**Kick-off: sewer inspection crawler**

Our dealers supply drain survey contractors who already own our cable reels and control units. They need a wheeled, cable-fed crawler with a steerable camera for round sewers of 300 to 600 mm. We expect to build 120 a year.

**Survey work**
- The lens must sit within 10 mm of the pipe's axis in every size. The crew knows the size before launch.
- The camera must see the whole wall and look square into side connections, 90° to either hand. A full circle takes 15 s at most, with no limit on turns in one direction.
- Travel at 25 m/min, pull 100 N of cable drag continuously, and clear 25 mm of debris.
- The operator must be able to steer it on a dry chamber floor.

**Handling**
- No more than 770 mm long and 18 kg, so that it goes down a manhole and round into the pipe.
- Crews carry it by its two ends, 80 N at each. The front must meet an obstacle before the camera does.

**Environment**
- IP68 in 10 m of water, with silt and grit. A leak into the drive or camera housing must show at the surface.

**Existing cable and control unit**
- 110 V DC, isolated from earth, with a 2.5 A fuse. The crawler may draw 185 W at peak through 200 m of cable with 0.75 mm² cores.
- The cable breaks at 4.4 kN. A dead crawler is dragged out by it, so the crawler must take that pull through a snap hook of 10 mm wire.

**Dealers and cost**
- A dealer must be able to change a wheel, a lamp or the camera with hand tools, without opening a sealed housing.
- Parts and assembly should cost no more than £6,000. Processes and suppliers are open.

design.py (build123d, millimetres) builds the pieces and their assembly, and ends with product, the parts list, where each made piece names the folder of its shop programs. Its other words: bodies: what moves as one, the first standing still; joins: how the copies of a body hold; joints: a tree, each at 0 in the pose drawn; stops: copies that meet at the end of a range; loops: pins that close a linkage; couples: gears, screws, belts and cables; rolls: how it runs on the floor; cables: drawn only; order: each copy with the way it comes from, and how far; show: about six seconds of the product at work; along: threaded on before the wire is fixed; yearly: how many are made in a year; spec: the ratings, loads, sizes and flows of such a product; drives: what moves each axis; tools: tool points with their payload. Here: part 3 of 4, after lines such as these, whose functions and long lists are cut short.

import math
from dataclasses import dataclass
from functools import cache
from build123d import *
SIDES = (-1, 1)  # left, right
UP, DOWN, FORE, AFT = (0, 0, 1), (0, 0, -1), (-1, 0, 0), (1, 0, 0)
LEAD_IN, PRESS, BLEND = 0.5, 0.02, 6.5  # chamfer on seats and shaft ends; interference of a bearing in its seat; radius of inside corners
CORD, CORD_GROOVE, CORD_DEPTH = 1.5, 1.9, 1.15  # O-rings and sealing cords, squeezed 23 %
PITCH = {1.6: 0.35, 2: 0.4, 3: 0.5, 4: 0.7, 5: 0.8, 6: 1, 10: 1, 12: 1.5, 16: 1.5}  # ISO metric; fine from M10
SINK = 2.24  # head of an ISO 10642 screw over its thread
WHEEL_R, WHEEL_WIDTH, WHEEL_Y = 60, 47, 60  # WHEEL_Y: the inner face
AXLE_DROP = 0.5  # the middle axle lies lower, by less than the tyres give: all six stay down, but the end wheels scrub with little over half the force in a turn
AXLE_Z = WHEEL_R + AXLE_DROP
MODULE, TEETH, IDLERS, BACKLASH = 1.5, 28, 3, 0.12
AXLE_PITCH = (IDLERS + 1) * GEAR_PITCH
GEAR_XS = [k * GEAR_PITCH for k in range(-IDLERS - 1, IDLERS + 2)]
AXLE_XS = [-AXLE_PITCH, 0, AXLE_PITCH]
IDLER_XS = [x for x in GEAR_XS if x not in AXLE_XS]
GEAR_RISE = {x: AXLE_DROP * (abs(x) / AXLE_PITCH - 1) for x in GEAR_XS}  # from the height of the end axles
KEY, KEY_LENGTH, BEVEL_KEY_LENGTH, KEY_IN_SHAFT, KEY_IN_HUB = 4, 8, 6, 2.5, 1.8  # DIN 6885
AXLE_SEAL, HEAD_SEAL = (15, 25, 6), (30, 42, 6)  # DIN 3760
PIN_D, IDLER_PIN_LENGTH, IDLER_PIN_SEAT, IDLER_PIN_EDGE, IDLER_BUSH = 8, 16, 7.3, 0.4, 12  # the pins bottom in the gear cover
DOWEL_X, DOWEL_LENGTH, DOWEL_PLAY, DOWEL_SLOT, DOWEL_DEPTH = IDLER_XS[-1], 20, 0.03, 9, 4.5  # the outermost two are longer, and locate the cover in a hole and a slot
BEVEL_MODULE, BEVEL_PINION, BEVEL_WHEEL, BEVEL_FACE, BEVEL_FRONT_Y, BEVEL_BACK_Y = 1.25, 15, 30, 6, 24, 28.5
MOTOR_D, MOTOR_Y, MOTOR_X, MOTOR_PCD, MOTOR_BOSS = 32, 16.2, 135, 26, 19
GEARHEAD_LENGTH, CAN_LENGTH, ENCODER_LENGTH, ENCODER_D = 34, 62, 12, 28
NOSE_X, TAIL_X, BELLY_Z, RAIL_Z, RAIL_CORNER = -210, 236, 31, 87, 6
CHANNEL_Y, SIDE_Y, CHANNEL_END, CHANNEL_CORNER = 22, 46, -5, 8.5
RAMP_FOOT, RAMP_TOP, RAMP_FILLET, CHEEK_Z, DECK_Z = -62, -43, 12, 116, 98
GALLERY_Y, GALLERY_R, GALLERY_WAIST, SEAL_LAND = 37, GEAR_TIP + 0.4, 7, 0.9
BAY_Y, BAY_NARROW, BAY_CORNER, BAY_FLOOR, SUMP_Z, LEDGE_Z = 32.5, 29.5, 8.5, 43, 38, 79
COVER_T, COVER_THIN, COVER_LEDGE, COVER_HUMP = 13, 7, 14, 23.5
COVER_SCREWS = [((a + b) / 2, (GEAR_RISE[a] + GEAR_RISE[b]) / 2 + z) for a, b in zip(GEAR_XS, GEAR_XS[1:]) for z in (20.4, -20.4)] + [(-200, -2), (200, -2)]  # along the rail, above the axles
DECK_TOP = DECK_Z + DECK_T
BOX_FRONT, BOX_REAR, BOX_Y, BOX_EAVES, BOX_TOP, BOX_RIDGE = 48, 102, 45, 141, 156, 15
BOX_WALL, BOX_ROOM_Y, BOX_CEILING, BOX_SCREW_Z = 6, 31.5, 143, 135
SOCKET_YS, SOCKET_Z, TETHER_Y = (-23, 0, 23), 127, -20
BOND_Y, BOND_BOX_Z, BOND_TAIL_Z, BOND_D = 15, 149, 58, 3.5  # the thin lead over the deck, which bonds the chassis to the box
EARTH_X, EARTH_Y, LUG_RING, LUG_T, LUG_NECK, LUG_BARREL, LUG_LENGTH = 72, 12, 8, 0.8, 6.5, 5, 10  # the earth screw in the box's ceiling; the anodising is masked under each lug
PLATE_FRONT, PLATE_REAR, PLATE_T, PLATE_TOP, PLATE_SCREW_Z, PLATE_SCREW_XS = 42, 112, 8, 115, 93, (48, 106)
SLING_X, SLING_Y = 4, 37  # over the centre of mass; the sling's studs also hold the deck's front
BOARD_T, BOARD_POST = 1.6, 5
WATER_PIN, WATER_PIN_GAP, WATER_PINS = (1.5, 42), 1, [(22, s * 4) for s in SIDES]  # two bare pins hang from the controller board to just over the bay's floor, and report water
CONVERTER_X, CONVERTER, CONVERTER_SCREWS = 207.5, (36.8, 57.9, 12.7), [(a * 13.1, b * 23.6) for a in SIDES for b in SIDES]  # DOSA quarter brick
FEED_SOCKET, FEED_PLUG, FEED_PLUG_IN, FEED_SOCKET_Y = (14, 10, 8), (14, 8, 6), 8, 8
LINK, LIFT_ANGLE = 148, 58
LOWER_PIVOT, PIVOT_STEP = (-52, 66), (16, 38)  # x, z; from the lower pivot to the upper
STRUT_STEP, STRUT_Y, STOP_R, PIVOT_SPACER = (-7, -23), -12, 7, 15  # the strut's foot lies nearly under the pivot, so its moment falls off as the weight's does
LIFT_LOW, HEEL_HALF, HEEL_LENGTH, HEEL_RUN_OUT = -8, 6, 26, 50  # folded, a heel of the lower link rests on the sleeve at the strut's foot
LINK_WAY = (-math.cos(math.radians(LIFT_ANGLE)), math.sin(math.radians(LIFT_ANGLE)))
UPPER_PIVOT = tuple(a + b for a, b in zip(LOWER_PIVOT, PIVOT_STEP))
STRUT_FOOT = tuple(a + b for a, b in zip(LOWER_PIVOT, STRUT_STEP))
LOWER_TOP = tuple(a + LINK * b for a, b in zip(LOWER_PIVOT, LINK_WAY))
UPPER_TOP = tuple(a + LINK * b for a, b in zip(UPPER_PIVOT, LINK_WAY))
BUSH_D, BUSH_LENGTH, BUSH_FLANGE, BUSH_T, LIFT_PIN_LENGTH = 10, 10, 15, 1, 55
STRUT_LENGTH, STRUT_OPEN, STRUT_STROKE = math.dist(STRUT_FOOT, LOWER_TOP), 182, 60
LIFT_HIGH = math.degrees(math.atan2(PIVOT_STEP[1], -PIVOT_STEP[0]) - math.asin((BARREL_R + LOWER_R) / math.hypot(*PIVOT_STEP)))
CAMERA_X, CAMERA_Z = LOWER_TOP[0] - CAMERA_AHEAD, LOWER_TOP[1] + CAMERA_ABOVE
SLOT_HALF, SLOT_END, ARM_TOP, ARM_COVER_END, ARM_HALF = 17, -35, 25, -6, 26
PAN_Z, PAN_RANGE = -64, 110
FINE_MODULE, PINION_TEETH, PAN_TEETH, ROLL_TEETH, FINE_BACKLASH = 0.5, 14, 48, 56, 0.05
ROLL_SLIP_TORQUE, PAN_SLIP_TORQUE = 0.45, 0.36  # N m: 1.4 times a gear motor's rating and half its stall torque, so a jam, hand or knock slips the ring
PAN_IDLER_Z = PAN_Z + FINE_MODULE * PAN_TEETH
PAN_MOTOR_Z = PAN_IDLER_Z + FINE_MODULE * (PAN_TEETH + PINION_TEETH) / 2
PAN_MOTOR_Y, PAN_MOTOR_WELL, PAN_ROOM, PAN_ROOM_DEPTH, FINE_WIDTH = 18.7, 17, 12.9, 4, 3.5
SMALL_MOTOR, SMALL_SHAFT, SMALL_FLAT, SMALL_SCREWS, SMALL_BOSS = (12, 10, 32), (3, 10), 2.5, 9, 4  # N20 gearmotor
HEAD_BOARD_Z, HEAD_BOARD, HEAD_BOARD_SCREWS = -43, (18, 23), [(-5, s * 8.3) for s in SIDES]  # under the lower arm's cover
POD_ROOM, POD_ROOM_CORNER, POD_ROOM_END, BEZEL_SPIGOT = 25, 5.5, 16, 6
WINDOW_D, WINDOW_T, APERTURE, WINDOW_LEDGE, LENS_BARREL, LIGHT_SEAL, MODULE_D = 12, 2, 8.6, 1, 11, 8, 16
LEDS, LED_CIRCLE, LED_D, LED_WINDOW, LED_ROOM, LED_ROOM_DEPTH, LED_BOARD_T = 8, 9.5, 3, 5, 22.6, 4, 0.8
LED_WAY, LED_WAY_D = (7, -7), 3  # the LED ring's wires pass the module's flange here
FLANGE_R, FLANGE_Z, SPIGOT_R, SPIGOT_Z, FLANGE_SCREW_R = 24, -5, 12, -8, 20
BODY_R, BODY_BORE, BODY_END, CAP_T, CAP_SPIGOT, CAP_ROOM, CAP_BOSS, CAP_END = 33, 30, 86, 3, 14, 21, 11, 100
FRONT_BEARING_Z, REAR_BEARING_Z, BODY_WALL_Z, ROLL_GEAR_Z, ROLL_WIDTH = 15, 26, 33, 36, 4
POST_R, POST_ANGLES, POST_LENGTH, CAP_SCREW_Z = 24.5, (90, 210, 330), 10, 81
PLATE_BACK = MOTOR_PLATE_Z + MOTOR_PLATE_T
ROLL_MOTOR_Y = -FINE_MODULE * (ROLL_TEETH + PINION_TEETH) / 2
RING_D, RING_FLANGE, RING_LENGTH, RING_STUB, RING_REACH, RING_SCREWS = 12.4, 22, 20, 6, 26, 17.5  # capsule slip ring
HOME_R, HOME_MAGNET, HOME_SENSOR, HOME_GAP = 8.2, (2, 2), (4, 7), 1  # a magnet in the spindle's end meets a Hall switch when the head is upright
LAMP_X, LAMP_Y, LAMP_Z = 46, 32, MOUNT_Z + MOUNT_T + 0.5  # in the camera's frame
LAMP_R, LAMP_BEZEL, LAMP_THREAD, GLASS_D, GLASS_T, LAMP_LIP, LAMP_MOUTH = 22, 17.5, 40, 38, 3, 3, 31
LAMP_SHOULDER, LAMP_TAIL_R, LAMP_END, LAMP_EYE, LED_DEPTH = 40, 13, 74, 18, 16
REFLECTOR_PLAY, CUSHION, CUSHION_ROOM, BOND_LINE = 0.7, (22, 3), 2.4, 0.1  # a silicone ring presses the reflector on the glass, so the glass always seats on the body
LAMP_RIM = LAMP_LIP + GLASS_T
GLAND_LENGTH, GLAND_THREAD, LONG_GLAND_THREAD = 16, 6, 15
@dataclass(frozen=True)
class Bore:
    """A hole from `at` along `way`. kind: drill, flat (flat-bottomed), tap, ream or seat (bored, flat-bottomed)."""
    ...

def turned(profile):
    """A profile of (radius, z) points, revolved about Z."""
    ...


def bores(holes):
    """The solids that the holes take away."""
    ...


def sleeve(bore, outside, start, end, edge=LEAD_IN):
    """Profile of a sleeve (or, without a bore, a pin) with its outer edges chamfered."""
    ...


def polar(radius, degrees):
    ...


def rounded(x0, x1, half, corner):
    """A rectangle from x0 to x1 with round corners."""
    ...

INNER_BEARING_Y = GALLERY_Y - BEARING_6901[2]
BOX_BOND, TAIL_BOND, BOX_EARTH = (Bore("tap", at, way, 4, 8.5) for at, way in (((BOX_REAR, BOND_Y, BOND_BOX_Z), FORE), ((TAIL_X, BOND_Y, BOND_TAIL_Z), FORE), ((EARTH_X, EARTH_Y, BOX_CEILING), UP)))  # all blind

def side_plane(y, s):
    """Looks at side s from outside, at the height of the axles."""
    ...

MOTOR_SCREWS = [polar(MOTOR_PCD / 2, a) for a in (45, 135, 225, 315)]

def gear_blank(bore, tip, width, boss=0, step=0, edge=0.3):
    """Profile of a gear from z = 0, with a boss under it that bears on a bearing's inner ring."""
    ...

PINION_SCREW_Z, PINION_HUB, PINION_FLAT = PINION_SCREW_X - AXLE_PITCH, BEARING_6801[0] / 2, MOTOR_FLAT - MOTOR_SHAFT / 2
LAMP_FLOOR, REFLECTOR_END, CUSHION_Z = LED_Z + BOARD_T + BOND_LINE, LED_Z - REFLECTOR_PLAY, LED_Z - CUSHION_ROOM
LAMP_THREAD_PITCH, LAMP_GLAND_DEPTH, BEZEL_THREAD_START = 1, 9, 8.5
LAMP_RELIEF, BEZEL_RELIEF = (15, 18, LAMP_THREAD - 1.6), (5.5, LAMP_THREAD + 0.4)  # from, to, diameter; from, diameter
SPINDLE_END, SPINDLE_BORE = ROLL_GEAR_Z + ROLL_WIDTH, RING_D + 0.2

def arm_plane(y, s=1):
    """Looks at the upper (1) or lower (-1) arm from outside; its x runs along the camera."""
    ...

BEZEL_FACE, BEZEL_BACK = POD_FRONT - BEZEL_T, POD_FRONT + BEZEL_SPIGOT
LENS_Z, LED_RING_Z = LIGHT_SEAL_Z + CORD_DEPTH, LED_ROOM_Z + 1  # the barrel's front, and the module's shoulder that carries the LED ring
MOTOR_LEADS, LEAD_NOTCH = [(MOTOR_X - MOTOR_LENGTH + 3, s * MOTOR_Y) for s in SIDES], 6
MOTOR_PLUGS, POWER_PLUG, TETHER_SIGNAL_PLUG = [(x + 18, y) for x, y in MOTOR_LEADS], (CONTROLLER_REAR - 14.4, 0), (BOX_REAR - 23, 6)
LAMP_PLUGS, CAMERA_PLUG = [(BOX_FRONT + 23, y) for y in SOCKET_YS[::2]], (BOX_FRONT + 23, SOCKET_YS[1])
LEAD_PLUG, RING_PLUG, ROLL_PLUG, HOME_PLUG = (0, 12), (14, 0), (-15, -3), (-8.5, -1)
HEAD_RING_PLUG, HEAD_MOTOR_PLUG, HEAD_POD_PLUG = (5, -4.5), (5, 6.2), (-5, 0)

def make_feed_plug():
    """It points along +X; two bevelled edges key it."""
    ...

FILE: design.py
def make_feed_socket():
    with BuildPart() as socket:
        Box(*FEED_SOCKET)
        add(Pos(FEED_PLUG_IN - FEED_SOCKET[0] / 2, 0, 0) * make_feed_plug(), mode=Mode.SUBTRACT)
    return socket.part


def make_converter():
    with BuildPart() as converter:
        extrude(rounded(-CONVERTER[0] / 2, CONVERTER[0] / 2, CONVERTER[1] / 2, 2), CONVERTER[2])
        add(bores([Bore("drill", (x, y, 0), UP, 3.3, CONVERTER[2], True) for x, y in CONVERTER_SCREWS]), mode=Mode.SUBTRACT)
    return converter.part


def make_desiccant():
    with BuildPart() as pack:
        extrude(rounded(-10, 10, 5, 3), 4)
    return pack.part


def hex_prism(across, start, end):
    with BuildPart() as prism:
        with BuildSketch(Plane.XY.offset(start)):
            RegularPolygon(across / 2, 6, major_radius=False)
        extrude(amount=end - start)
    return prism.part


def make_gland(thread_length=GLAND_THREAD):
    """M12 x 1.5, for a cable of 3 to 6.5."""
    with BuildPart() as gland:
        add(turned([(0, -thread_length), (6, -thread_length), (6, 0), (6.9, 0), (6.9, GLAND_LENGTH - 3), (4.5, GLAND_LENGTH, -3.2), (0, GLAND_LENGTH)]))
        add([hex_prism(15, 0, 3.5), hex_prism(15, 6, 12)])
        Cylinder(3.2, 3 * GLAND_LENGTH, mode=Mode.SUBTRACT)
    return gland.part


def make_lug(angled):
    """A ring lug for M4. Its barrel lies along X, or stands up if it is angled."""
    r = LUG_BARREL / 2
    barrel = frame((LUG_NECK + r, 0, 0), UP) if angled else frame((LUG_NECK, 0, r), AFT)
    with BuildPart() as lug:
        with BuildSketch():
            Circle(LUG_RING / 2)
            Rectangle(LUG_NECK + r, BOND_D, align=(Align.MIN, Align.CENTER))
            Circle(2.15, mode=Mode.SUBTRACT)
        extrude(amount=LUG_T)
        add(barrel * turned([(0, 0), (r, 0), (r, LUG_LENGTH), (BOND_D / 2, LUG_LENGTH), (BOND_D / 2, 3), (0, 3)]))
    return lug.part


SOCKET_FLANGE, PLUG_LENGTH, TETHER_SLEEVE, TETHER_END = 4, 46, 74, 126
TETHER_TAIL = [(6, TETHER_SLEEVE), (6, TETHER_SLEEVE + 12), (0, TETHER_SLEEVE + 12)]  # under the boot


def socket(flange):
    """A panel socket in an M16 x 1.5 hole, whose plug screws into it by M12 x 1."""
    return turned([(0, -13), (6, -13), (6, -9), (8, -9), (8, 0), (flange / 2, 0), (flange / 2, SOCKET_FLANGE), (6, SOCKET_FLANGE), (6, -4), (0, -4)])


def make_lead_socket():
    return socket(20)


def make_tether_socket():
    return socket(22)


def make_lead_plug():
    ribs = [p for z in range(16, 30, 4) for p in ((9.5, z), (8.3, z), (8.3, z + 1.5), (9.5, z + 1.5))]
    with BuildPart() as plug:
        add(turned([(0, -8), (6, -8), (6, 0), (10, 0), (10, 12), (8, 12), (8, 14), (9.5, 14), *ribs, (9.5, 31), (7.5, 34), (7.5, PLUG_LENGTH - 3), (5, PLUG_LENGTH), (0, PLUG_LENGTH)]))
        with PolarLocations(10.2, 16):  # grip of the coupling ring
            Cylinder(0.8, 12, align=(Align.CENTER, Align.CENTER, Align.MIN), mode=Mode.SUBTRACT)
    return plug.part


def make_tether_plug():
    ribs = [p for z in range(44, TETHER_SLEEVE - 5, 6) for p in ((11, z), (10, z), (10, z + 2), (11, z + 2))]
    return turned([(0, -8), (6, -8), (6, 0), (12, 0), (12, 22), (11, 23), *ribs, (11, TETHER_SLEEVE), *TETHER_TAIL])


def make_tether_boot():
    return turned([*TETHER_TAIL[::-1], (9.5, TETHER_SLEEVE), (9, TETHER_SLEEVE + 14), (4.5, TETHER_END), (0, TETHER_END)])


SLING_END, SLING_THREAD = 20, 19


def make_sling_stud():
    with BuildPart() as stud:
        add(turned([(0, -SLING_THREAD), (3, -SLING_THREAD), (3, 0), (4.5, 0), (4.5, SLING_END), (0, SLING_END)]))
        add(hex_prism(10, 0, 4))
    return stud.part


def make_fill_valve():
    with BuildPart() as valve:
        add(turned([(0, -8), (5, -8), (5, 0), (4, 0), (4, 6), (4.8, 6), (4.8, 14), (0, 14)]))
        add(hex_prism(13, 0, 4))
    return valve.part


def make_camera_valve():
    with BuildPart() as valve:
        add(turned([(0, -4), (2.5, -4), (2.5, 0), (2.6, 0), (2.6, 4), (3.2, 4), (3.2, 10), (0, 10)]))
        add(hex_prism(7, 0, 3))
    return valve.part


def make_standoff(length):
    with BuildPart() as standoff:
        add(hex_prism(5.5, 0, length))
        Cylinder(1.5, 6, align=(Align.CENTER, Align.CENTER, Align.MAX))
        add(bores([Bore("flat", (0, 0, length), DOWN, 3, min(length - 1, 7))]), mode=Mode.SUBTRACT)
    return standoff.part


KEY_SIZE = {1.6: 1.5, 2: 1.5, 3: 2.5, 4: 3, 5: 4, 6: 4}


def screw(head, d, length, key, top):
    with BuildPart() as part:
        add(turned([(0, -length), (0.4 * d, -length), (d / 2, 0.1 * d - length), *head, (0, top)]))
        add(hex_prism(key, top - 0.5 * d, top), mode=Mode.SUBTRACT)
    return part.part


@cache
def cap_screw(d, length):
    """ISO 4762"""
    r = {1.6: 3, 2: 3.8, 3: 5.5, 4: 7, 5: 8.5}[d] / 2
    return screw([(d / 2, 0), (r, 0), (r, 0.9 * d), (r - 0.1 * d, d)], d, length, KEY_SIZE[d], d)


@cache
def sunk_screw(d, length):
    """ISO 10642"""
    return screw([(d / 2, (1 - SINK) * d / 2), (SINK * d / 2, 0)], d, length, d / 2 + 0.5, 0)


@cache
def set_screw(d, length):
    """ISO 4026"""
    return screw([(d / 2, 0)], d, length, d / 2, 0)


def make_wheel_screw():
    """ISO 7380 M6 x 16"""
    return screw([(3, 0), (5.25, 0), (5.25, 0.5), (2.4, 3.3, -5)], 6, 16, KEY_SIZE[6], 3.3)


@cache
def ring(bore, outside, length, edge=0.1):
    """Washers, bushes, discs and dowel pins, from z = 0."""
    return turned(sleeve(bore, outside, 0, length, edge))


def tolerance_ring(shaft, bore, width):
    """A waved strip that is squeezed between shaft and gear"""
    return ring(shaft - 2 * PRESS, bore + 2 * PRESS, width)


@cache
def inner_ring(size):
    return turned(gear_blank(size[0], size[3] / 2, size[2]))


@cache
def outer_ring(size):
    return ring(size[3] + 0.1, size[1], size[2], 0.3)


@cache
def lip_seal(size, shaft):
    """Its closed back is z = 0. Pressure on its open side, up to 5 bar, presses the sprung lip on."""
    r, outside, width = shaft / 2, size[1] / 2, size[2]
    return turned([(r, 0), (outside, 0), (outside, width - 0.5), (outside - 0.4, width), (outside - 1.4, width), (outside - 1.4, 2), (r + 2, 2), (r + 2, width - 0.6), (r + 1.2, width - 0.6), (r, width - 2.5), (r + 1, 1.5), (r, 0.6)])


@cache
def o_ring(bore, cord=CORD):
    with BuildPart() as part:
        Torus((bore + cord) / 2, cord / 2)
    return part.part


def make_flanged_bush():
    return turned([(PIN_D / 2 + 0.02, BUSH_T), (BUSH_FLANGE / 2, BUSH_T), (BUSH_FLANGE / 2, 0), (BUSH_D / 2, 0), (BUSH_D / 2, BUSH_T - BUSH_LENGTH + 0.8), (BUSH_D / 2 - 0.3, BUSH_T - BUSH_LENGTH), (PIN_D / 2 + 0.02, BUSH_T - BUSH_LENGTH)])


def make_key():
    with BuildPart() as key:
        with BuildSketch():
            SlotOverall(KEY_LENGTH, KEY)
        extrude(amount=KEY)
    return key.part


def make_bevel_key():
    with BuildPart() as key:
        Box(KEY, BEVEL_KEY_LENGTH, KEY, align=(Align.CENTER, Align.CENTER, Align.MIN))
    return key.part


def circlip(size):
    groove, thick, back, lug, hole = size
    inner, across = groove / 2, 1.75 * hole
    with BuildPart() as clip:
        with BuildSketch():
            with Locations((0, 0.2 * back)):
                Circle(inner + 0.8 * back)
            with Locations(*[(s * across, -0.6 * inner) for s in SIDES]):
                Rectangle(2 * hole, inner + lug, align=(Align.CENTER, Align.MAX))
            Circle(inner + lug, mode=Mode.INTERSECT)
            Circle(inner, mode=Mode.SUBTRACT)
            Rectangle(1.5 * hole, inner + 2 * lug, align=(Align.CENTER, Align.MAX), mode=Mode.SUBTRACT)
            with Locations(*[(s * across, -math.sqrt((inner + lug - hole) ** 2 - across**2)) for s in SIDES]):
                Circle(hole / 2, mode=Mode.SUBTRACT)
        extrude(amount=thick)
    return clip.part


# ---------------------------------------------------------------- where the pieces stand

def frame(at, z, x=None):
    return Location(Plane(at, z_dir=z, x_dir=x))


def beside(x, y, s, turn=90):
    """On a gear's axis, looking outward on side s; as turned, a piece's X points up."""
    return Pos(x, 0, GEAR_RISE[x]) * Location(side_plane(y, s)) * Rot(0, 0, turn)


def across(pivot, y, s=1):
    return frame((pivot[0], y, pivot[1]), (0, s, 0), AFT)


def seated(h, down=0):
    """A screw whose head bears at the mouth of hole h, or so far down in it."""
    return frame(Vector(h.at) + Vector(h.way) * down, -Vector(h.way))


def in_camera(x, y, z):
    return CAMERA_X + z, x, CAMERA_Z + y


STATIONS = [(s, x) for s in SIDES for x in AXLE_XS]
IDLER_STATIONS = [(s, x) for s in SIDES for x in IDLER_XS]
WHEELS = [beside(x, WHEEL_Y, s) for s, x in STATIONS]
AXLE_BEARINGS, WHEEL_BEARINGS = ([beside(x, y, s) for s, x in STATIONS] for y in (INNER_BEARING_Y, SIDE_Y))
GEAR_SLOPE = math.degrees(math.atan(AXLE_DROP / AXLE_PITCH))
IDLER_PLACES = [beside(x, GALLERY_Y + 0.5, s, GEAR_XS.index(x) % 2 * (180 / TEETH - math.copysign(2 * GEAR_SLOPE, s * x))) for s, x in IDLER_STATIONS]
COVERS = [Location(side_plane(SIDE_Y, s)) for s in SIDES]
PLATES = [Pos((PLATE_FRONT + PLATE_REAR) / 2, 0, RAIL_Z - AXLE_Z) * place for place in COVERS]
BULKHEAD = frame((MOTOR_X, 0, AXLE_Z), AFT, (0, 1, 0))
MOTORS = [frame((MOTOR_X, s * MOTOR_Y, AXLE_Z), AFT, (0, 0, -s)) for s in SIDES]
PINIONS = [place * Pos(0, 0, AXLE_PITCH - MOTOR_X) for place in MOTORS]
LOWER_LINK, UPPER_LINK = (frame((x, 0, z), (0, 1, 0), (LINK_WAY[0], 0, LINK_WAY[1])) for x, z in (LOWER_PIVOT, UPPER_PIVOT))
STRUT_WAY = tuple((b - a) / STRUT_LENGTH for a, b in zip((STRUT_FOOT[0], 0, STRUT_FOOT[1]), (LOWER_TOP[0], 0, LOWER_TOP[1])))
CAMERA = frame(in_camera(0, 0, 0), AFT, (0, 1, 0))
ARMS = [CAMERA * Rot(0, 0, turn) for turn in (0, 180)]  # upper, lower
POD = CAMERA * Pos(0, 0, PAN_Z)
LAMPS = [CAMERA * Pos(s * LAMP_X, LAMP_Y, LAMP_Z) for s in SIDES]
BRIDGE = CAMERA * Pos(0, 0, LAMP_Z + LAMP_SHOULDER)
HEAD_MOTORS = [CAMERA * frame((0, ROLL_MOTOR_Y, PLATE_BACK), DOWN, AFT), CAMERA * frame((0, PAN_MOTOR_Y, PAN_MOTOR_Z), (0, 1, 0), AFT)]  # rotation, pan
HEAD_SHAFTS = [place * Rot(0, 0, turn) for place, turn in zip(HEAD_MOTORS, (0, 90))]
PINION_SEATS = (PLATE_BACK - ROLL_GEAR_Z - FINE_WIDTH - 0.2, ARM_TOP + 0.2 - PAN_MOTOR_Y)  # from the motors' faces
LUGS = [frame(h.at, -Vector(h.way), way) for h, way in ((BOX_BOND, DOWN), (TAIL_BOND, UP), (BOX_EARTH, (0, -1, 0)))]
SLIP_RING_PLACE = CAMERA * frame((0, 0, SPIGOT_Z), DOWN, AFT)
FEED_SOCKET_AT = (CONVERTER_X, FEED_SOCKET_Y, LEDGE_Z + CONVERTER[2] + FEED_SOCKET[2] / 2)
BOARD_Z, CAMERA_BOARD_Z = LEDGE_Z + BOARD_POST, PLATE_BACK + POST_LENGTH
CORD_Z = CORD_DEPTH - CORD / 2


def upright(y, z):
    """In an arm, with Z along the pan axis."""
    return Pos(0, 0, z) * Location(arm_plane(y))


# ---------------------------------------------------------------- what the product is made of

BLUE, RED, BLACK = "#1d2f8c anodised aluminium", "#9a1620 anodised aluminium", "#16161a anodised aluminium"
ALUMINIUM, STAINLESS = "aluminium 6061-T6", "stainless steel 316"


def made(name, material, finish, **more):
    return {name: {"folder": name.lower().replace(" ", "_"), "material": material, "finish": finish, **more}}


def bought(name, what, material=None, finish=None, grams=None, **more):
    sold = {"bought": what, "material": material, "finish": finish, "grams": grams, **more}
    return {name: {key: value for key, value in sold.items() if value is not None}}


def thread(male, d, start, end, pitch=None):
    return {"male": male, "d": d, "pitch": pitch or PITCH[d], "from": list(start), "to": list(end)}


def axial(male, d, z0, z1, pitch=None):
    return thread(male, d, (0, 0, z0), (0, 0, z1), pitch)


DRIVE_MOTOR = "planetary gear motor 32 mm, 24 V 50 W, 33:1, 170 rpm, 2.1 N m, encoder"
HEAD_MOTOR = "micro metal gear motor N20, 12 V, 20 rpm, 0.08 N m, encoder"
GAS_SPRING = f"stainless gas spring with eyes 6/15, AISI 316, stroke {STRUT_STROKE}, length {STRUT_OPEN}, 100 N, eyes 8.1"
SLIP_RING = "capsule slip ring 12.4 mm, 12 ways, 2 A, gold contacts"
SEALING_CORD = "O-ring cord 1.5 mm, NBR, spliced"
GLAND = "cable gland M12 x 1.5, cable 3 to 6.5 mm, IP68"

TETHER_PLUG = "tether plug, 6 pins and screen, 250 V 5 A, IP68, with bend protector"
FEED_CONNECTOR = "keyed in-line connector, 2 ways, 250 V 5 A"
# Screws are A4-70 and go in with medium thread locker; the three clamp screws, which are set in use, are greased.
FASTENERS = {"Cover screw": "ISO10642 M4x16", "Long cover screw": "ISO10642 M4x20", "Plate screw": "ISO10642 M4x16", "Motor screw": "ISO4762 M3x10", "Bulkhead screw": "ISO4762 M3x10",
             "Pinion screw": "ISO4026 M3x3", "Deck screw": "ISO4762 M4x12", "Box screw": "ISO4762 M4x45", "Panel screw": "ISO4762 M3x10", "Converter screw": "ISO4762 M3x20", "Board screw": "ISO4762 M3x5",
             "Wheel screw": "ISO7380 M6x16", "Shaft screw": "ISO4026 M5x6", "Lift clamp screw": "ISO4762 M5x16", "Mount screw": "ISO4762 M4x16", "Mount clamp screw": "ISO4762 M4x16",
             "Bridge screw": "ISO4026 M4x8", "Lamp screw": "ISO4026 M4x5", "Cap screw": "ISO10642 M3x8", "Spindle screw": "ISO10642 M3x10", "Head motor screw": "ISO4762 M1.6x4",
             "Slip ring screw": "ISO4762 M2x5", "Head board screw": "ISO4762 M2x6", "Arm screw": "ISO4762 M2x6", "Bezel screw": "ISO4762 M2x6", "Module screw": "ISO4762 M2x5",
             "Guard screw": "ISO4026 M5x12", "Tail screw": "ISO4026 M5x6", "Yoke screw": "ISO10642 M3x10", "Gear guard screw": "ISO10642 M3x10", "Earth screw": "ISO4762 M4x8", "Pod screw": "ISO4762 M2x3",
             "Tow pin": "ISO2338 10x40", "Lift pin": "ISO2338 8x55", "Pan idler pin": "ISO2338 3x8"}

PIECES = {}
for entry in [
    *[made(name, ALUMINIUM, BLUE) for name in ("Chassis", "Gear cover", "Deck", "Connector box", "Socket panel", "Side plate", "Lift yoke", "Camera mount", "Lamp bridge")],
    *[made(name, ALUMINIUM, RED) for name in ("Lower link", "Upper link", "Lift bracket", "Camera body", "Rear cap", "Fork", "Arm cover", "Pod")],
    *[made(name, ALUMINIUM, BLACK) for name in ("Wheel core", "Pod bezel")],
    *[made(name, STAINLESS, "stainless steel") for name in ("Axle", "Rear axle", "Clamp shaft", "Strut pin", "Link pin", "Spindle", "Drive trunnion", "Wire trunnion")],
    *[made(name, "stainless steel 304", "stainless steel") for name in ("Guard", "Tail loop")],
    *[made(name, "case-hardening steel 16MnCr5", "steel") for name in ("Axle gear", "Idler")],
    *[made(name, "brass C360", "brass") for name in ("Hub", "Roll gear", "Pan gear", "Pan idler", "Head pinion")],
    *[made(name, "acetal (POM)", "black plastic") for name in ("Grit shield", "Stop sleeve", "Strut spacer")],
    *[made(name, "FR4", "green plastic") for name in ("Controller board", "Camera board", "Head board")],
    made("Bulkhead", ALUMINIUM, "aluminium"), made("Motor plate", ALUMINIUM, "aluminium"), made("Reflector", ALUMINIUM, "polished aluminium"),
    made("Lamp body", ALUMINIUM, BLUE, threads=[axial(True, LAMP_THREAD, LAMP_RIM, LAMP_RELIEF[0], LAMP_THREAD_PITCH)]),
    made("Lamp bezel", ALUMINIUM, "polished aluminium", threads=[axial(False, LAMP_THREAD, BEZEL_THREAD_START, LAMP_BEZEL, LAMP_THREAD_PITCH)]),
    made("Tyre", "rubber NBR", "black rubber"), made("Seal spacer", "acetal (POM)", "black plastic"), made("Gear guard", "PA12", "white plastic"),
    *[bought(name, size, finish="stainless steel") for name, size in FASTENERS.items()],
    *[bought(f"{name} bearing {part} ring", f"BEARING {size}") for name, size in (("Axle", 6901), ("Wheel", 6902), ("Pinion", 6801), ("Spindle", 6805), ("Pan", 688)) for part in ("inner", "outer")],
    *[bought(name, "rotary shaft seal {} x {} x {}, type AS for pressure, 5 bar, nbr, stainless spring".format(*size), "rubber NBR", "black rubber", grams) for name, size, grams in (("Axle seal", AXLE_SEAL, 4.5), ("Spindle seal", HEAD_SEAL, 8.5))],
    *[bought(f"{name} cord", SEALING_CORD, "rubber NBR", "black rubber") for name in ("Cover", "Deck", "Box", "Panel", "Arm", "Bezel")],
    *[bought(f"{name} O-ring", f"ORING {bore}x1.5") for name, bore in (("Cap", 57), ("Spindle", 2 * SPIGOT_R), ("Trunnion", 7.5), ("Lamp", 31.5), ("Lens", LIGHT_SEAL))],
    bought("Reflector cushion", "O-ring {} x {}, silicone, 50 Shore A".format(*CUSHION), "silicone", "white rubber", 0.7),
    *[bought(name, f"hardened dowel pin ISO8734 8 x {length}", "bearing steel 100Cr6", "steel", grams) for name, length, grams in (("Idler pin", IDLER_PIN_LENGTH, 6.2), ("Long idler pin", DOWEL_LENGTH, 7.8))],
    bought("Idler bush", "sintered bronze bush 8 x 12 x 8", "sintered bronze", "bronze", 3.3),
    bought("Key", "parallel key DIN6885 A 4 x 4 x 8", "steel C45", "steel", 0.9),
    bought("Bevel key", "parallel key DIN6885 B 4 x 4 x 6", "steel C45", "steel", 0.7),
    bought("Bevel circlip", "shaft circlip DIN 471 12 x 1", "spring steel", "blackened steel", 0.5, flexible=True),
    bought("Bevel wheel", "bevel gear, module 1.25, 30 teeth, hardened teeth, bore 12 with keyway, short hub", "steel C45", "blackened steel", 34),
    bought("Bevel pinion", "bevel gear, module 1.25, 15 teeth, hardened teeth, hub 12, D bore 8 x 7", "steel C45", "blackened steel", 13, threads=[thread(False, 3, (0, PINION_FLAT, PINION_SCREW_Z), (0, PINION_HUB, PINION_SCREW_Z))]),
    bought("Drive motor", DRIVE_MOTOR, "steel", "zinc steel", 480, threads=[thread(False, 3, (x, y, 0), (x, y, -6)) for x, y in MOTOR_SCREWS]),
    bought("Drive motor shaft", DRIVE_MOTOR, "steel", "steel", 12),
    bought("Head motor", HEAD_MOTOR, "steel", "zinc steel", 11, threads=[thread(False, 1.6, (s * SMALL_SCREWS / 2, 0, 0), (s * SMALL_SCREWS / 2, 0, -2)) for s in SIDES]),
    bought("Head motor shaft", HEAD_MOTOR, "steel", "steel", 1),
    bought("Gas spring tube", GAS_SPRING, STAINLESS, "#2a1a14 paint", 53), bought("Gas spring rod", GAS_SPRING, STAINLESS, "stainless steel", 27),
    bought("Pivot spacer", f"plain bush 8 x 10 x {PIVOT_SPACER}, acetal", "acetal (POM)", "dark grey plastic", 0.5),
    bought("Lift bush", "flanged plain bush 8 x 10 x 10, flange 15, acetal", "acetal (POM)", "dark grey plastic", 0.6),
    bought("Roll coupling", f"tolerance ring 20 x 21.5 x 4, slips at {ROLL_SLIP_TORQUE} N m", "stainless spring steel 301", "stainless steel", 0.4),
    bought("Pan coupling", f"tolerance ring 8 x 9 x 3, slips at {PAN_SLIP_TORQUE} N m", "stainless spring steel 301", "stainless steel", 0.1),
    bought("Strut washer", "nylon washer 8.2 x 14 x 0.9", "PA6", "black plastic", 0.1),
    bought("Wheel washer", "heavy washer DIN6340 M6, 17 x 3, A2", "stainless steel 304", "stainless steel", 4.6),
    bought("Pin circlip", "shaft circlip DIN 471 8 x 0.8, A2", "stainless spring steel 301", "stainless steel", 0.2, flexible=True),
    bought("Spindle circlip", "shaft circlip DIN 471 25 x 1.2", "spring steel", "blackened steel", 1.8, flexible=True),
    *[bought(name, f"male-female hexagon standoff M3 x {length} + 6, brass", "brass", "brass", threads=[axial(True, 3, 0, -6), axial(False, 3, length, max(1, length - 7))]) for name, length in (("Board standoff", BOARD_POST), ("Camera standoff", POST_LENGTH))],
    bought("Converter", "isolated DC-DC converter, quarter brick with baseplate and leads, 43 to 160 V in, 24 V 200 W out, with input fuse", "aluminium", "black plastic", 70),
    bought("Feed socket", f"{FEED_CONNECTOR}, socket", "PA6", "white plastic", 1.5), bought("Feed plug", f"{FEED_CONNECTOR}, plug", "PA6", "white plastic", 1.2),
    bought("Home magnet", "MAGNET 2x2"), bought("Home sensor", "Hall switch M4 x 7, 3.3 V, open drain, with lead and plug", "brass", "nickel", 0.5, threads=[axial(True, HOME_SENSOR[0], 0, HOME_SENSOR[1])]),
    bought("Desiccant", "silica gel pack 1 g, self-adhesive", "silica gel", "white plastic", 1),
    bought("Water pin", "gold-plated brass pin {} x {}".format(*WATER_PIN), "brass", "brass", 0.6),
    bought("Slip ring stator", SLIP_RING, "PBT-GF30", "black plastic", 6), bought("Slip ring rotor", SLIP_RING, "PBT-GF30", "black plastic", 2),
    bought("Wire sleeve", "silicone sleeve 6 x 4.5, 36 long", "silicone", "white rubber", 0.4),
    bought("Camera module", "autofocus zoom camera module 16 mm, 12 V 1.5 W, controlled over its video pair, with flange and 5-way socket", "aluminium", "black plastic", 18),
    bought("LED ring", "LED ring light 22 mm, 8 white LEDs, 12 V 0.6 W", "FR4", "white plastic", 1),
    *[bought(name, f"sapphire window {d} x {WINDOW_T}", "glass", "clear", grams) for name, d, grams in (("Camera window", WINDOW_D, 0.9), ("LED window", LED_WINDOW, 0.16))],
    bought("Lamp glass", "toughened glass disc 38 x 3", "glass", "clear", 10),
    bought("Lamp LED", "LED board 30 mm, three white LEDs with regulator, 12 V 8 W, 1000 lm", "aluminium", "white plastic", 5),
    bought("Lamp gland", GLAND, "aluminium", BLUE, 7, threads=[axial(True, 12, 0, -GLAND_THREAD)]),
    *[bought(name, f"ring lug M4 for 2.5 mm2, {form}, tinned, with sealing sleeve", "copper", "black plastic", 1.2) for name, form in (("Angled earth lug", "angled"), ("Earth lug", "straight"))],
    bought("Earth washer", "serrated lock washer DIN 6798 A 4.3, A4", STAINLESS, "stainless steel", 0.14),
    bought("Camera gland", f"{GLAND}, long thread", "aluminium", RED, 8, threads=[axial(True, 12, 0, -LONG_GLAND_THREAD)]),
    bought("Lead socket", "circular connector M12 A, 8 pins, panel, front mount, 30 V, 2 A, with O-ring", "brass", "nickel", 20, threads=[axial(True, 16, 0, -9), axial(False, 12, SOCKET_FLANGE, -4, 1)]),
    bought("Lead plug", "moulded-on M12 lead plug with grip ring, 8 ways, 30 V 2 A, IP68", "PA6", "black plastic", 22, threads=[axial(True, 12, 0, -8, 1)]),
    bought("Tether socket", "bulkhead socket, 6 pins and screen, 250 V 5 A, IP68, with O-ring", "stainless steel 316", "stainless steel", 22, threads=[axial(True, 16, 0, -9), axial(False, 12, SOCKET_FLANGE, -4, 1)]),
    bought("Tether plug", TETHER_PLUG, "brass", "#4c4a36 paint", 140, threads=[axial(True, 12, 0, -8, 1)]), bought("Tether boot", TETHER_PLUG, "TPU", "black rubber", 10),
    bought("Sling stud", "swivelling swage stud M6 with moulded sleeve, for coated wire rope", "stainless steel 316", "yellow plastic", 14, threads=[axial(True, 6, 0, -SLING_THREAD)]),
    bought("Fill valve", "tank valve M10 x 1 with cap and O-ring", "brass", "nickel", 12, threads=[axial(True, 10, 0, -8)]),
    bought("Camera valve", "tank valve M5 with cap and O-ring", "brass", "nickel", 3, threads=[axial(True, 5, 0, -4)]),
]:
    PIECES.update(entry)


def copies(name, *numbers):
    """copies("Pin", 1, 3) is Pin-1 and Pin-3; a range may stand for its numbers."""
    return [f"{name}-{k}" for n in numbers for k in (n if isinstance(n, range) else [n])]


def upto(count, start=0):
    return range(start + 1, start + count + 1)


def ones(*names):
    return [f"{name}-1" for name in names]


SIDE_NAMES = {-1: "left", 1: "right"}
WHEEL_NAMES = [f"{SIDE_NAMES[s]} {where} wheel" for s in SIDES for where in ("front", "middle", "rear")]
IDLER_NAMES = [f"{SIDE_NAMES[s]} idler {k}" for s in SIDES for k in upto(len(IDLER_XS))]
AXLES = ["Axle-1", "Axle-2", "Rear axle-1", "Axle-3", "Axle-4", "Rear axle-2"]

BODIES = {"chassis": ones("Chassis")}
for k, name in enumerate(WHEEL_NAMES, 1):
    BODIES[name] = [AXLES[k - 1], *[f"{piece}-{k}" for piece in ("Axle bearing inner ring", "Wheel bearing inner ring", "Key", "Axle gear", "Grit shield", "Hub", "Wheel core", "Tyre", "Wheel washer", "Wheel screw")],
                    *[f"Bevel {piece}-{k // 3}" for piece in ("wheel", "key", "circlip") if k % 3 == 0]]
BODIES |= {name: [f"Idler-{k}", f"Idler bush-{k}"] for k, name in enumerate(IDLER_NAMES, 1)}
BODIES |= {f"{SIDE_NAMES[s]} motor": [f"Drive motor shaft-{k}", f"Bevel pinion-{k}", f"Pinion screw-{k}", f"Pinion bearing inner ring-{k}"] for k, s in enumerate(SIDES, 1)}
BODIES |= {
    "upper link": ["Upper link-1", *copies("Lift clamp screw", 1, 2), "Lift bush-4"],
    "lower link": ["Lower link-1", *copies("Lift bush", upto(3))],
    "strut rod": ones("Gas spring rod"), "strut tube": ones("Gas spring tube"),
    "carriage": [*ones("Lift bracket", "Strut pin", "Link pin", "Strut washer", "Camera mount", "Mount clamp screw", "Lamp bridge", "Bridge screw", "Camera body", "Rear cap", "Cap O-ring", "Camera gland",
                       "Seal spacer", "Motor plate", "Head motor", "Slip ring rotor", "Wire sleeve", "Home sensor", "Camera board", "Camera valve"), "Desiccant-2", *copies("Cap screw", upto(3)), *copies("Camera standoff", upto(6)), *copies("Board screw", upto(3, 4)),
                 *[c for name in ("Pin circlip", "Mount screw", "Lamp screw", "Lamp body", "Lamp bezel", "Lamp glass", "Lamp O-ring", "Reflector", "Reflector cushion", "Lamp LED", "Lamp gland", "Spindle seal", "Spindle bearing outer ring", "Head motor screw") for c in copies(name, 1, 2)]],
    "head": [*ones("Fork", "Spindle", "Home magnet", "Head board", "Spindle O-ring", "Spindle circlip", "Roll coupling", "Roll gear", "Slip ring stator", "Pan idler pin"), "Head motor-2", *copies("Head motor screw", 3, 4), *copies("Spindle screw", upto(4)), *copies("Arm screw", upto(12)),
             *[c for name in ("Spindle bearing inner ring", "Pan bearing outer ring", "Trunnion O-ring", "Arm cover", "Arm cord", "Slip ring screw", "Head board screw") for c in copies(name, 1, 2)]],
    "pod": [*ones("Pod", "Pod bezel", "Bezel cord", "Camera window", "Lens O-ring", "Camera module", "LED ring", "Drive trunnion", "Wire trunnion", "Pan coupling", "Pan gear"), *copies("LED window", upto(LEDS)),
            *copies("Bezel screw", upto(4)), *copies("Pod screw", upto(4)), *copies("Module screw", 1, 2), *copies("Pan bearing inner ring", 1, 2)],
    "pan idler": ones("Pan idler"), "rotation motor": ones("Head motor shaft", "Head pinion"), "pan motor": ["Head motor shaft-2", "Head pinion-2"]}


def idler_pins(n):
    """Those of the left (1) or right (2) gear cover."""
    return copies("Idler pin", upto(4, 4 * n - 4)) + copies("Long idler pin", upto(2, 2 * n - 2))


JOINS = [*[[a, b, how] for k, axle in enumerate(AXLES, 1) for a, b, how in (
             (f"Axle bearing outer ring-{k}", "Chassis-1", "press"), (f"Wheel bearing outer ring-{k}", f"Gear cover-{(k + 2) // 3}", "press"),
             *[(seal, f"Gear cover-{(k + 2) // 3}", "press") for seal in copies("Axle seal", k, k + len(AXLES))],
             (f"Grit shield-{k}", axle, "press"), (f"Hub-{k}", f"Wheel core-{k}", "press"), (f"Tyre-{k}", f"Wheel core-{k}", "overmould"))],
         *[[f"Idler bush-{k}", f"Idler-{k}", "press"] for k in upto(len(IDLER_NAMES))], *[[pin, f"Gear cover-{n}", "press"] for n in (1, 2) for pin in idler_pins(n)],
         [*ones("Tow pin", "Chassis"), "press"],  # with retaining compound
         *[[pin, "Lift yoke-1", "press"] for pin in copies("Lift pin", 1, 2)],  # the chassis shuts them in
         *[[a, b, "press"] for k in (1, 2) for a, b in ((f"Pinion bearing outer ring-{k}", "Bulkhead-1"), (f"Spindle seal-{k}", "Camera body-1"), (f"Spindle bearing outer ring-{k}", "Camera body-1"), (f"Pan bearing outer ring-{k}", "Fork-1"))],
         *[[bush, "Lower link-1", "press"] for bush in copies("Lift bush", upto(3))], ["Lift bush-4", "Upper link-1", "press"],
         *[[*ones(a, b), "press"] for a, b in (("Roll coupling", "Spindle"), ("Roll gear", "Roll coupling"), ("Pan coupling", "Drive trunnion"), ("Pan gear", "Pan coupling"), ("Pan idler pin", "Fork"),
                                                ("Wire sleeve", "Slip ring rotor"), ("Wire sleeve", "Motor plate"), ("Feed plug", "Feed socket"))],
         *[[trunnion, "Pod-1", "press"] for trunnion in ones("Drive trunnion", "Wire trunnion")],  # with a sealant that does not set
         *[[*ones(a, b), "glue"] for a, b in (("Camera window", "Pod bezel"), ("LED ring", "Camera module"), ("Home magnet", "Spindle"), ("Feed socket", "Converter"), ("Desiccant", "Deck"))], ["Desiccant-2", "Rear cap-1", "glue"],
         *[[window, "Pod bezel-1", "glue"] for window in copies("LED window", upto(LEDS))],
         *[[f"Lamp LED-{k}", f"Lamp body-{k}", "glue"] for k in (1, 2)],  # heat-conducting adhesive
         *[[f"Head pinion-{k}", f"Head motor shaft-{k}", "glue"] for k in (1, 2)],  # retaining compound
         *[[pin, "Controller board-1", "glue"] for pin in copies("Water pin", 1, 2)],  # soldered
         [*ones("Camera mount", "Camera body"), "clamp"], [*ones("Tether boot", "Tether plug"), "press"]]  # the boot is stretched over the plug's tail


def hinge(name, on, moves, at, axis, **more):
    return {"name": name, "type": "hinge", "on": on, "moves": moves, "at": list(at), "axis": list(axis), **more}


def pivot(point, y=0):
    return [point[0], y, point[1]]


Y_AXIS, LIFT_RANGE = (0, 1, 0), [round(LIFT_LOW - LIFT_ANGLE, 2), round(LIFT_HIGH - LIFT_ANGLE, 2)]
JOINTS = [*[hinge(name, "chassis", name, (x, s * WHEEL_Y, AXLE_Z + GEAR_RISE[x]), Y_AXIS) for name, (s, x) in zip(WHEEL_NAMES, STATIONS)],
          *[hinge(name, "chassis", name, (x, s * GALLERY_Y, AXLE_Z + GEAR_RISE[x]), Y_AXIS) for name, (s, x) in zip(IDLER_NAMES, IDLER_STATIONS)],
          *[hinge(f"{SIDE_NAMES[s]} motor", "chassis", f"{SIDE_NAMES[s]} motor", (MOTOR_X, s * MOTOR_Y, AXLE_Z), AFT) for s in SIDES],
          hinge("lift", "chassis", "upper link", pivot(UPPER_PIVOT), Y_AXIS, range=LIFT_RANGE, holds_by=ones("Upper link", "Clamp shaft")),
          hinge("lift top", "upper link", "carriage", pivot(UPPER_TOP), Y_AXIS), hinge("lower link", "chassis", "lower link", pivot(LOWER_PIVOT), Y_AXIS),
          hinge("strut foot", "chassis", "strut rod", pivot(STRUT_FOOT, STRUT_Y), Y_AXIS),
          {"name": "strut", "type": "slide", "on": "strut rod", "moves": "strut tube", "at": pivot(LOWER_TOP, STRUT_Y), "axis": list(STRUT_WAY), "range": [STRUT_OPEN - STRUT_STROKE - STRUT_LENGTH, STRUT_OPEN - STRUT_LENGTH]},
          # The rotation finds its zero at the Hall switch, at each start and on each turn; the magnet lies past the slip coupling.
          hinge("rotation", "carriage", "head", in_camera(0, 0, 0), AFT), hinge("rotation motor", "carriage", "rotation motor", in_camera(0, ROLL_MOTOR_Y, PLATE_BACK), AFT),
          # At 116 degrees the pod's bezel meets the fork, where the controller finds its zero at a third of the motor's voltage: below its rated torque, and below the slip coupling's.
          hinge("pan", "head", "pod", in_camera(0, 0, PAN_Z), UP, range=[-PAN_RANGE, PAN_RANGE]),
          hinge("pan idler", "head", "pan idler", in_camera(0, ARM_TOP, PAN_IDLER_Z), UP), hinge("pan motor", "head", "pan motor", in_camera(0, PAN_MOTOR_Y, PAN_MOTOR_Z), UP)]

GEARS = {**{place: (name, f"Axle gear-{k}") for k, (name, place) in enumerate(zip(WHEEL_NAMES, STATIONS), 1)}, **{place: (name, f"Idler-{k}") for k, (name, place) in enumerate(zip(IDLER_NAMES, IDLER_STATIONS), 1)}}
COUPLES = [*[{"follows": GEARS[s, a][0], "drive": GEARS[s, b][0], "ratio": -1, "between": [GEARS[s, a][1], GEARS[s, b][1]]} for s in SIDES for a, b in zip(GEAR_XS[-2::-1], GEAR_XS[::-1])],
           *[{"follows": f"{SIDE_NAMES[s]} motor", "drive": f"{SIDE_NAMES[s]} rear wheel", "ratio": s * BEVEL_WHEEL / BEVEL_PINION, "between": [f"Bevel pinion-{k}", f"Bevel wheel-{k}"]} for k, s in enumerate(SIDES, 1)],
           {"follows": "rotation motor", "drive": "rotation", "ratio": -ROLL_TEETH / PINION_TEETH, "between": ones("Head pinion", "Roll gear")},
           {"follows": "pan idler", "drive": "pan", "ratio": -1, "between": ones("Pan idler", "Pan gear")},
           {"follows": "pan motor", "drive": "pan idler", "ratio": -PAN_TEETH / PINION_TEETH, "between": ["Head pinion-2", "Pan idler-1"]}]


def cable(d, finish, *legs):
    """legs: (body, points); a point is (place, direction) or a place alone."""
    return {"d": d, "finish": finish, "through": [[body, *(map(list, point) if len(point) == 2 else [list(point)])] for body, points in legs for point in points]}


def cores(d, body, points, apart):
    """A red and a black core side by side, each so far from the points."""
    return [cable(d, f"{colour} plastic", (body, [(tuple(Vector(at) + s * Vector(apart)), way) for at, way in points])) for s, colour in zip(SIDES, ("red", "black"))]


def motor_lead(lead, plug, aside=0):
    """From a drive motor's tail, up through the board's notch and down into its plug."""
    x, y = lead[0], lead[1] + aside
    return [((x, y, AXLE_Z + ENCODER_D / 2), UP), ((x, y, BOARD_PLUG_Z - 1), UP), (((x + plug[0]) / 2, y, BOARD_PLUG_Z + 8), AFT), ((plug[0], y, BOARD_PLUG_Z - 1), DOWN)]


def pigtail(start, way, plug, drift):
    """From a socket in the connector box to its plug on the controller board. Two spare turns let deck and box be lifted 100 mm to reach the plugs."""
    (x, y), r = plug, 8
    turns = [(x + way * (3 + r * math.sin(k * math.pi / 4)), y + drift * k / 8, SOCKET_Z - 12 + r * math.cos(k * math.pi / 4)) for k in range(1, 19)]
    return cable(2.5, "grey plastic", ("chassis", [*start, (turns[0], (way, 0, -1)), *turns[1:-1], (turns[-1], DOWN), ((x, y, BOARD_PLUG_Z), DOWN)]))


def on_head_board(plug, reach):
    """So far along the camera from a socket of the head board."""
    return in_camera(-plug[1], WIRE_Y, HEAD_BOARD_Z + plug[0] + reach)


PLUG_END, BOARD_PLUG_Z = BOX_FRONT - SOCKET_FLANGE - PLUG_LENGTH, BOARD_Z + BOARD_T + 6
LAMP_TAIL, SLING_Z = LAMP_Z + LAMP_END + GLAND_LENGTH, DECK_TOP + SLING_END
WIRE_Y, WELL_Z = -ARM_TOP - BOARD_T - 1, PAN_MOTOR_Z + (PAN_MOTOR_WELL + SMALL_MOTOR[1]) / 4
TETHER_PINS_X, FEED_Y, FEED_Z, FEED_PLUG_Z = BOX_REAR - 13, -11.5, DECK_Z + 1, FEED_SOCKET_AT[2]  # the feed drops between the pigtails, and lies in the deck's pocket
# Supply: 110 V DC, isolated from earth, comes down the tether from the surface unit, whose 2.5 A fuse, insulation monitor and latching stop button cut it, and with it all drives. Surface unit, tether and bridle are left out.
#   110 V, 2 A: tether socket, sheathed feed of 2 x 0.5 mm2, feed plug, converter, all inside the sealed housing. At the peak of 185 W, 200 m of tether with cores of 0.75 mm2 (9.3 ohm) leave 91 V; the converter runs down to 43 V.
#   24 V, 7 A: converter to controller board. Two DRV8874 bridges, each limited to 2.9 A, feed the drive motors; a motor's plug also takes its encoder's four wires.
#   12 V, 3 A: step-down converter on the controller board. It feeds both lamps (0.7 A each, dimmed by a MOSFET each) and the camera lead (0.8 A, with CAN and video).
#   3.3 V: a regulator on controller and camera board, for processors, CAN transceivers, encoders, Hall switch, inclinometer and the pressure and water sensors of each housing.
#   The camera board's two bridges feed the rotation motor directly, and the pan motor through slip ring and head board, which also carry 12 V, video and the LED ring's line to the pod.
#   CAN runs at 125 kbit/s from a crystal on each board; the tether's screen is its ground.
#   Earth: the screen's pin is wired to a screw of its own in the box, and the thin lead over the deck bonds the chassis to the box, so the insulation monitor sees a fault to either.
# The three black leads hang in free bows behind the lift, and are gathered in a grey wrap. With bends of three diameters, each has over 15 mm to spare at the lift's top stop.
LEAD_D, WRAP_D, WRAP = 5, 16, [((-43, 0, 178), (-0.15, 0, -1)), ((-35, 0, 153), (0.5, 0, -1))]
BOWS = {-1: [(-10, -15, 297), (6, -6, 262), (-6, -13, 226), (-18, -14, 207)],  # left lamp, camera, right lamp; all pass behind the upper link at its top stop
        0: [(-13, 30, 270), (-14, 45, 242), (-32, 36, 221), (-45, 15, 205)],
        1: [(-14, 61, 300), (-19, 68, 261), (-27, 55, 234), (-44, 31, 211)]}


def to_plug(s):
    """Through the wrap, side by side, to the left (-1), middle (0) or right (1) plug."""
    return "chassis", [*BOWS[s][2:], *[((x, s * LEAD_D, z), way) for (x, _, z), way in WRAP], (-20, s * 17, 132), ((PLUG_END, SOCKET_YS[s + 1], SOCKET_Z), AFT)]


CABLES = [
    *[cable(LEAD_D, "black rubber", ("carriage", [(in_camera(s * LAMP_X, LAMP_Y, LAMP_Z + LAMP_FLOOR), AFT), (in_camera(s * LAMP_X, LAMP_Y, LAMP_TAIL), AFT), *BOWS[s][:2]]), to_plug(s)) for s in SIDES],
    cable(LEAD_D, "black rubber", ("carriage", [(in_camera(*LEAD_PLUG, CAMERA_BOARD_Z + 6), AFT), (in_camera(0, 0, BODY_END - 1), AFT), (in_camera(0, 0, CAP_END + GLAND_LENGTH), AFT), *BOWS[0][:2]]), to_plug(0)),
    cable(WRAP_D, "grey plastic", ("chassis", WRAP)),
    cable(7, "yellow plastic", ("chassis", [((SLING_X, -SLING_Y, SLING_Z), UP), (SLING_X + 4, -48, 172), ((SLING_X - 6, 0, 211), Y_AXIS), (SLING_X + 4, 48, 172), ((SLING_X, SLING_Y, SLING_Z), DOWN)])),  # lowering sling
    cable(BOND_D, "black rubber", ("chassis", [((BOX_REAR + LUG_LENGTH, BOND_Y, BOND_BOX_Z - LUG_NECK - LUG_BARREL / 2), AFT), (160, 8, 136), (205, 4, 131), (237, 2, 126), (246, 6, 116), (243, 12, 99),
                                               ((TAIL_X + LUG_BARREL / 2, BOND_Y, BOND_TAIL_Z + LUG_NECK + LUG_LENGTH), DOWN)])),  # bonding lead, 2.5 mm2
    cable(BOND_D, "green and yellow plastic", ("chassis", [((TETHER_PINS_X, TETHER_Y - 3.5, SOCKET_Z + 3), (-1, 0.1, 0.4)), ((EARTH_X + 5, TETHER_Y + 1, BOX_CEILING - 7), (-1, 1, 0.6)),  # earth wire, 2.5 mm2
                                                           ((EARTH_X, EARTH_Y - LUG_NECK - LUG_LENGTH, BOX_CEILING - LUG_BARREL / 2), Y_AXIS)])),
    cable(4, "black plastic", ("chassis", [((TETHER_PINS_X, TETHER_Y + 2, SOCKET_Z + 2), (-1, 0.5, 0)), ((72, FEED_Y, 125), (-1, 0.1, -0.8)), ((67, FEED_Y, 114), DOWN), ((71.5, FEED_Y, 103.5), (1, 0, -1)),  # the feed; its wave lets the deck be lifted
                                           ((82, FEED_Y, FEED_Z), AFT), *[(x, y, FEED_Z) for x, y in ((103, -19), (117, -12), (123, 11), (138, 25), (168, 21))],
                                           ((CONVERTER_X + FEED_PLUG_IN - FEED_SOCKET[0] / 2 - FEED_PLUG[0], FEED_SOCKET_Y, FEED_PLUG_Z), AFT)])),
    *cores(1.6, "chassis", [((CONVERTER_X + FEED_SOCKET[0] / 2, FEED_SOCKET_Y, FEED_PLUG_Z + 2), AFT), ((CONVERTER_X + FEED_SOCKET[0] / 2 + 7, FEED_SOCKET_Y, LEDGE_Z + CONVERTER[2]), DOWN)], (0, 2, 0)),
    *cores(2.2, "chassis", [((CONVERTER_X - CONVERTER[0] / 2, 0, BOARD_PLUG_Z - 2), FORE), ((POWER_PLUG[0] + 5, POWER_PLUG[1], BOARD_PLUG_Z - 2), FORE)], (0, 2, 0)),
    pigtail([((TETHER_PINS_X, TETHER_Y, SOCKET_Z + 5), (-1, 0.7, 0.4)), (82, -10, 135), (77, 2, 129)], -1, TETHER_SIGNAL_PLUG, 2.6),
    *[pigtail([((BOX_FRONT + 13, y, SOCKET_Z), AFT)], 1, (x, y), 2.6 if y < 0 else -2.6) for x, y in (*LAMP_PLUGS, CAMERA_PLUG)],
    *[core for lead, plug in zip(MOTOR_LEADS, MOTOR_PLUGS) for core in cores(1.5, "chassis", motor_lead(lead, plug, math.copysign(2.6, lead[1])), (0, 0.8, 0))],
    *[cable(2, "grey plastic", ("chassis", motor_lead(lead, plug))) for lead, plug in zip(MOTOR_LEADS, MOTOR_PLUGS)],  # the encoders' four wires
    cable(2, "grey plastic", ("carriage", [(in_camera(0, 0, SPIGOT_Z + RING_REACH), AFT), (in_camera(0, 0, CAMERA_BOARD_Z + 6), AFT), (in_camera(RING_PLUG[0] / 2, 0, CAMERA_BOARD_Z + 13), Y_AXIS), (in_camera(*RING_PLUG, CAMERA_BOARD_Z + 6), FORE)])),
    cable(1.6, "grey plastic", ("carriage", [(in_camera(-SMALL_MOTOR[0] / 2, ROLL_MOTOR_Y, PLATE_BACK + 28), (0, -1, 0)), (in_camera(-14, -8, PLATE_BACK + 22), (-1, -0.3, 0.6)), (in_camera(*ROLL_PLUG, CAMERA_BOARD_Z + 6), FORE)])),
    cable(0.8, "grey plastic", ("carriage", [(in_camera(0, HOME_R, SPINDLE_END + HOME_GAP + HOME_SENSOR[1]), AFT), (in_camera(-1.6, 1.4, CAMERA_BOARD_Z), AFT), (in_camera(-1.6, 1.4, CAMERA_BOARD_Z + 6), AFT),
                                             (in_camera(HOME_PLUG[0] / 2 - 1, 0, CAMERA_BOARD_Z + 10), (0, -1, 0)), (in_camera(*HOME_PLUG, CAMERA_BOARD_Z + 6), FORE)])),
    cable(2, "grey plastic", ("head", [(in_camera(0, 0, SPIGOT_Z - 2), FORE), (in_camera(0, -7, WELL_Z), DOWN), (in_camera(0, WIRE_Y + 7, WELL_Z), DOWN), (on_head_board(HEAD_RING_PLUG, 11), FORE), (on_head_board(HEAD_RING_PLUG, 2), FORE)])),
    cable(1.4, "grey plastic", ("head", [(in_camera(-3, PAN_MOTOR_Y - SMALL_MOTOR[2], PAN_MOTOR_Z), DOWN), (in_camera(-5, WIRE_Y + 6, PAN_MOTOR_Z), DOWN), (on_head_board(HEAD_MOTOR_PLUG, 6), FORE), (on_head_board(HEAD_MOTOR_PLUG, 2), FORE)])),
    cable(1.2, "grey plastic", ("head", [(on_head_board(HEAD_POD_PLUG, -2), FORE), (in_camera(0, WIRE_Y - 0.5, PAN_Z + 4.5), FORE), (in_camera(0, WIRE_Y + 4, PAN_Z), UP)]),  # five ways to the pod
          ("pod", [(in_camera(0, -POD_ROOM / 2 - 1.5, PAN_Z), UP), (in_camera(3, -9.5, PAN_Z + 3), (1, 1, 0)), (in_camera(9.5, -2, PAN_Z + 7), UP), (in_camera(3, 9.5, PAN_Z + 8), (0, -1, 0)),
                   (in_camera(-4, 9, PAN_Z + 8), (0, -1, -0.5)), (in_camera(-7, 3.9, PAN_Z + 8), DOWN)])),
    *cores(0.6, "pod", [(in_camera(*LED_WAY, PAN_Z + LED_RING_Z), AFT), (in_camera(*LED_WAY, PAN_Z + BEZEL_BACK + 3), AFT),
                        (in_camera(*polar(8, -45), PAN_Z + BEZEL_BACK + 7), (1, -1, 1))], (0, 0.25, 0.25))]  # LED ring to camera module


def put(names, way=UP, travel=60):
    return {"put": names, "from": list(way), "travel": travel}


def group(name, steps, way=UP, travel=60):
    return [{"group": name, "steps": steps}, put([f"@{name}"], way, travel)]


def bearing(name, k):
    return [f"{name} bearing outer ring-{k}", f"{name} bearing inner ring-{k}"]


LEFT, RIGHT = (0, -1, 0), (0, 1, 0)
OUTWARD = {1: LEFT, 2: RIGHT}
SHORT_SCREWS = sum(z > COVER_LEDGE for _, z in COVER_SCREWS)
LONG_SCREWS = len(COVER_SCREWS) - SHORT_SCREWS


def train_steps(n):
    """A side's gears are meshed and tried on their cover, and go in with it; then the bevel wheel is slid on from the bay."""
    out, inward, axles = OUTWARD[n], OUTWARD[3 - n], upto(3, 3 * n - 3)
    train = [{"put": [f"Gear cover-{n}"]}, put(idler_pins(n), inward, 12), put(copies("Axle seal", axles), inward, 20), *[put(bearing("Wheel", k), inward, 12) for k in axles],
             *[step for k in axles for step in group(f"axle {k}", [{"put": [AXLES[k - 1]]}, put([f"Key-{k}"], UP, 10), put([f"Axle gear-{k}"], inward, 30)], inward, 75)],
             *[step for k in upto(6, 6 * n - 6) for step in group(f"idler {k}", [{"put": [f"Idler-{k}"]}, put([f"Idler bush-{k}"], out, 12)], inward, 20)], put(copies("Axle seal", *[k + len(AXLES) for k in axles]), out, 45)]
    return [put([f"Cover cord-{n}"], out), *group(f"train {n}", train, out, 30),
            put(copies("Cover screw", upto(SHORT_SCREWS, SHORT_SCREWS * (n - 1))) + copies("Long cover screw", upto(LONG_SCREWS, LONG_SCREWS * (n - 1))), out, 25),
            *[{"put": [f"Bevel {piece}-{n}"], "path": [[0, 10.5 * inward[1], 0], [0, 0, 60]]} for piece in ("wheel", "key", "circlip")]]


YOKE_STEPS = [{"put": ones("Lift yoke")}, *group("lower link", [{"put": ones("Lower link")}, put(["Lift bush-1"], LEFT, 15), put(["Lift bush-2"], RIGHT, 15), put(["Lift bush-3"], LEFT, 15)], UP, 30),
              put(ones("Pivot spacer"), UP, 30), put(["Lift pin-1"], LEFT, 60), put(ones("Stop sleeve", "Strut spacer"), FORE, 30), put(ones("Gas spring tube", "Gas spring rod"), STRUT_WAY, 70), put(["Lift pin-2"], LEFT, 60)]
BEZEL_STEPS = [{"put": ones("Pod bezel")}, put([*ones("Camera window"), *copies("LED window", upto(LEDS))], FORE, 10), put(ones("Lens O-ring"), AFT, 15),
               *group("module", [{"put": ones("Camera module")}, put(ones("LED ring"), FORE, 10)], AFT, 15), put(copies("Module screw", 1, 2), AFT, 30)]
SPINDLE_STEPS = [{"put": ones("Spindle")}, put(ones("Home magnet"), AFT, 10),
                 *group("slip ring", [{"put": ones("Slip ring stator", "Slip ring rotor")}, put(ones("Wire sleeve"), AFT, 10)], FORE, 60), put(copies("Slip ring screw", 1, 2), FORE, 10)]
# The slip ring's lead drops through the motor's well while that is empty; all three leads are plugged into the head board before the lower cover goes on.
HEAD_STEPS = [{"put": ones("Fork")}, *[step for k, way in ((1, UP), (2, DOWN)) for step in (put([f"Trunnion O-ring-{k}"], way, 20), put(bearing("Pan", k), way, 20))],
              *group("pod", [{"put": ones("Pod")}, put(copies("Pod screw", 1, 2), LEFT, 10), put(copies("Pod screw", 3, 4), RIGHT, 10)], FORE),
              put(ones("Wire trunnion"), DOWN, 25), put(ones("Drive trunnion"), UP, 25), put(ones("Pan coupling"), UP, 12), put(ones("Pan gear"), UP, 12),
              put(ones("Bezel cord"), FORE, 10), *group("bezel", BEZEL_STEPS, FORE, 40), put(copies("Bezel screw", upto(4)), FORE, 10),
              put(ones("Spindle O-ring"), AFT, 15), *group("spindle", SPINDLE_STEPS, AFT, 15), put(copies("Spindle screw", upto(4)), AFT, 50),
              put(["Head motor-2", "Head motor shaft-2"], DOWN, 70), put(copies("Head motor screw", 3, 4), UP, 15), put(["Head pinion-2"], UP, 12), put(ones("Pan idler pin"), UP, 15), put(ones("Pan idler"), UP, 12),
              put(ones("Head board"), DOWN, 15), put(copies("Head board screw", 1, 2), DOWN, 15),
              *[step for k, way in ((1, UP), (2, DOWN)) for step in (put([f"Arm cord-{k}"], way, 15), put([f"Arm cover-{k}"], way, 15), put(copies("Arm screw", upto(6, 6 * k - 6)), way, 15))]]
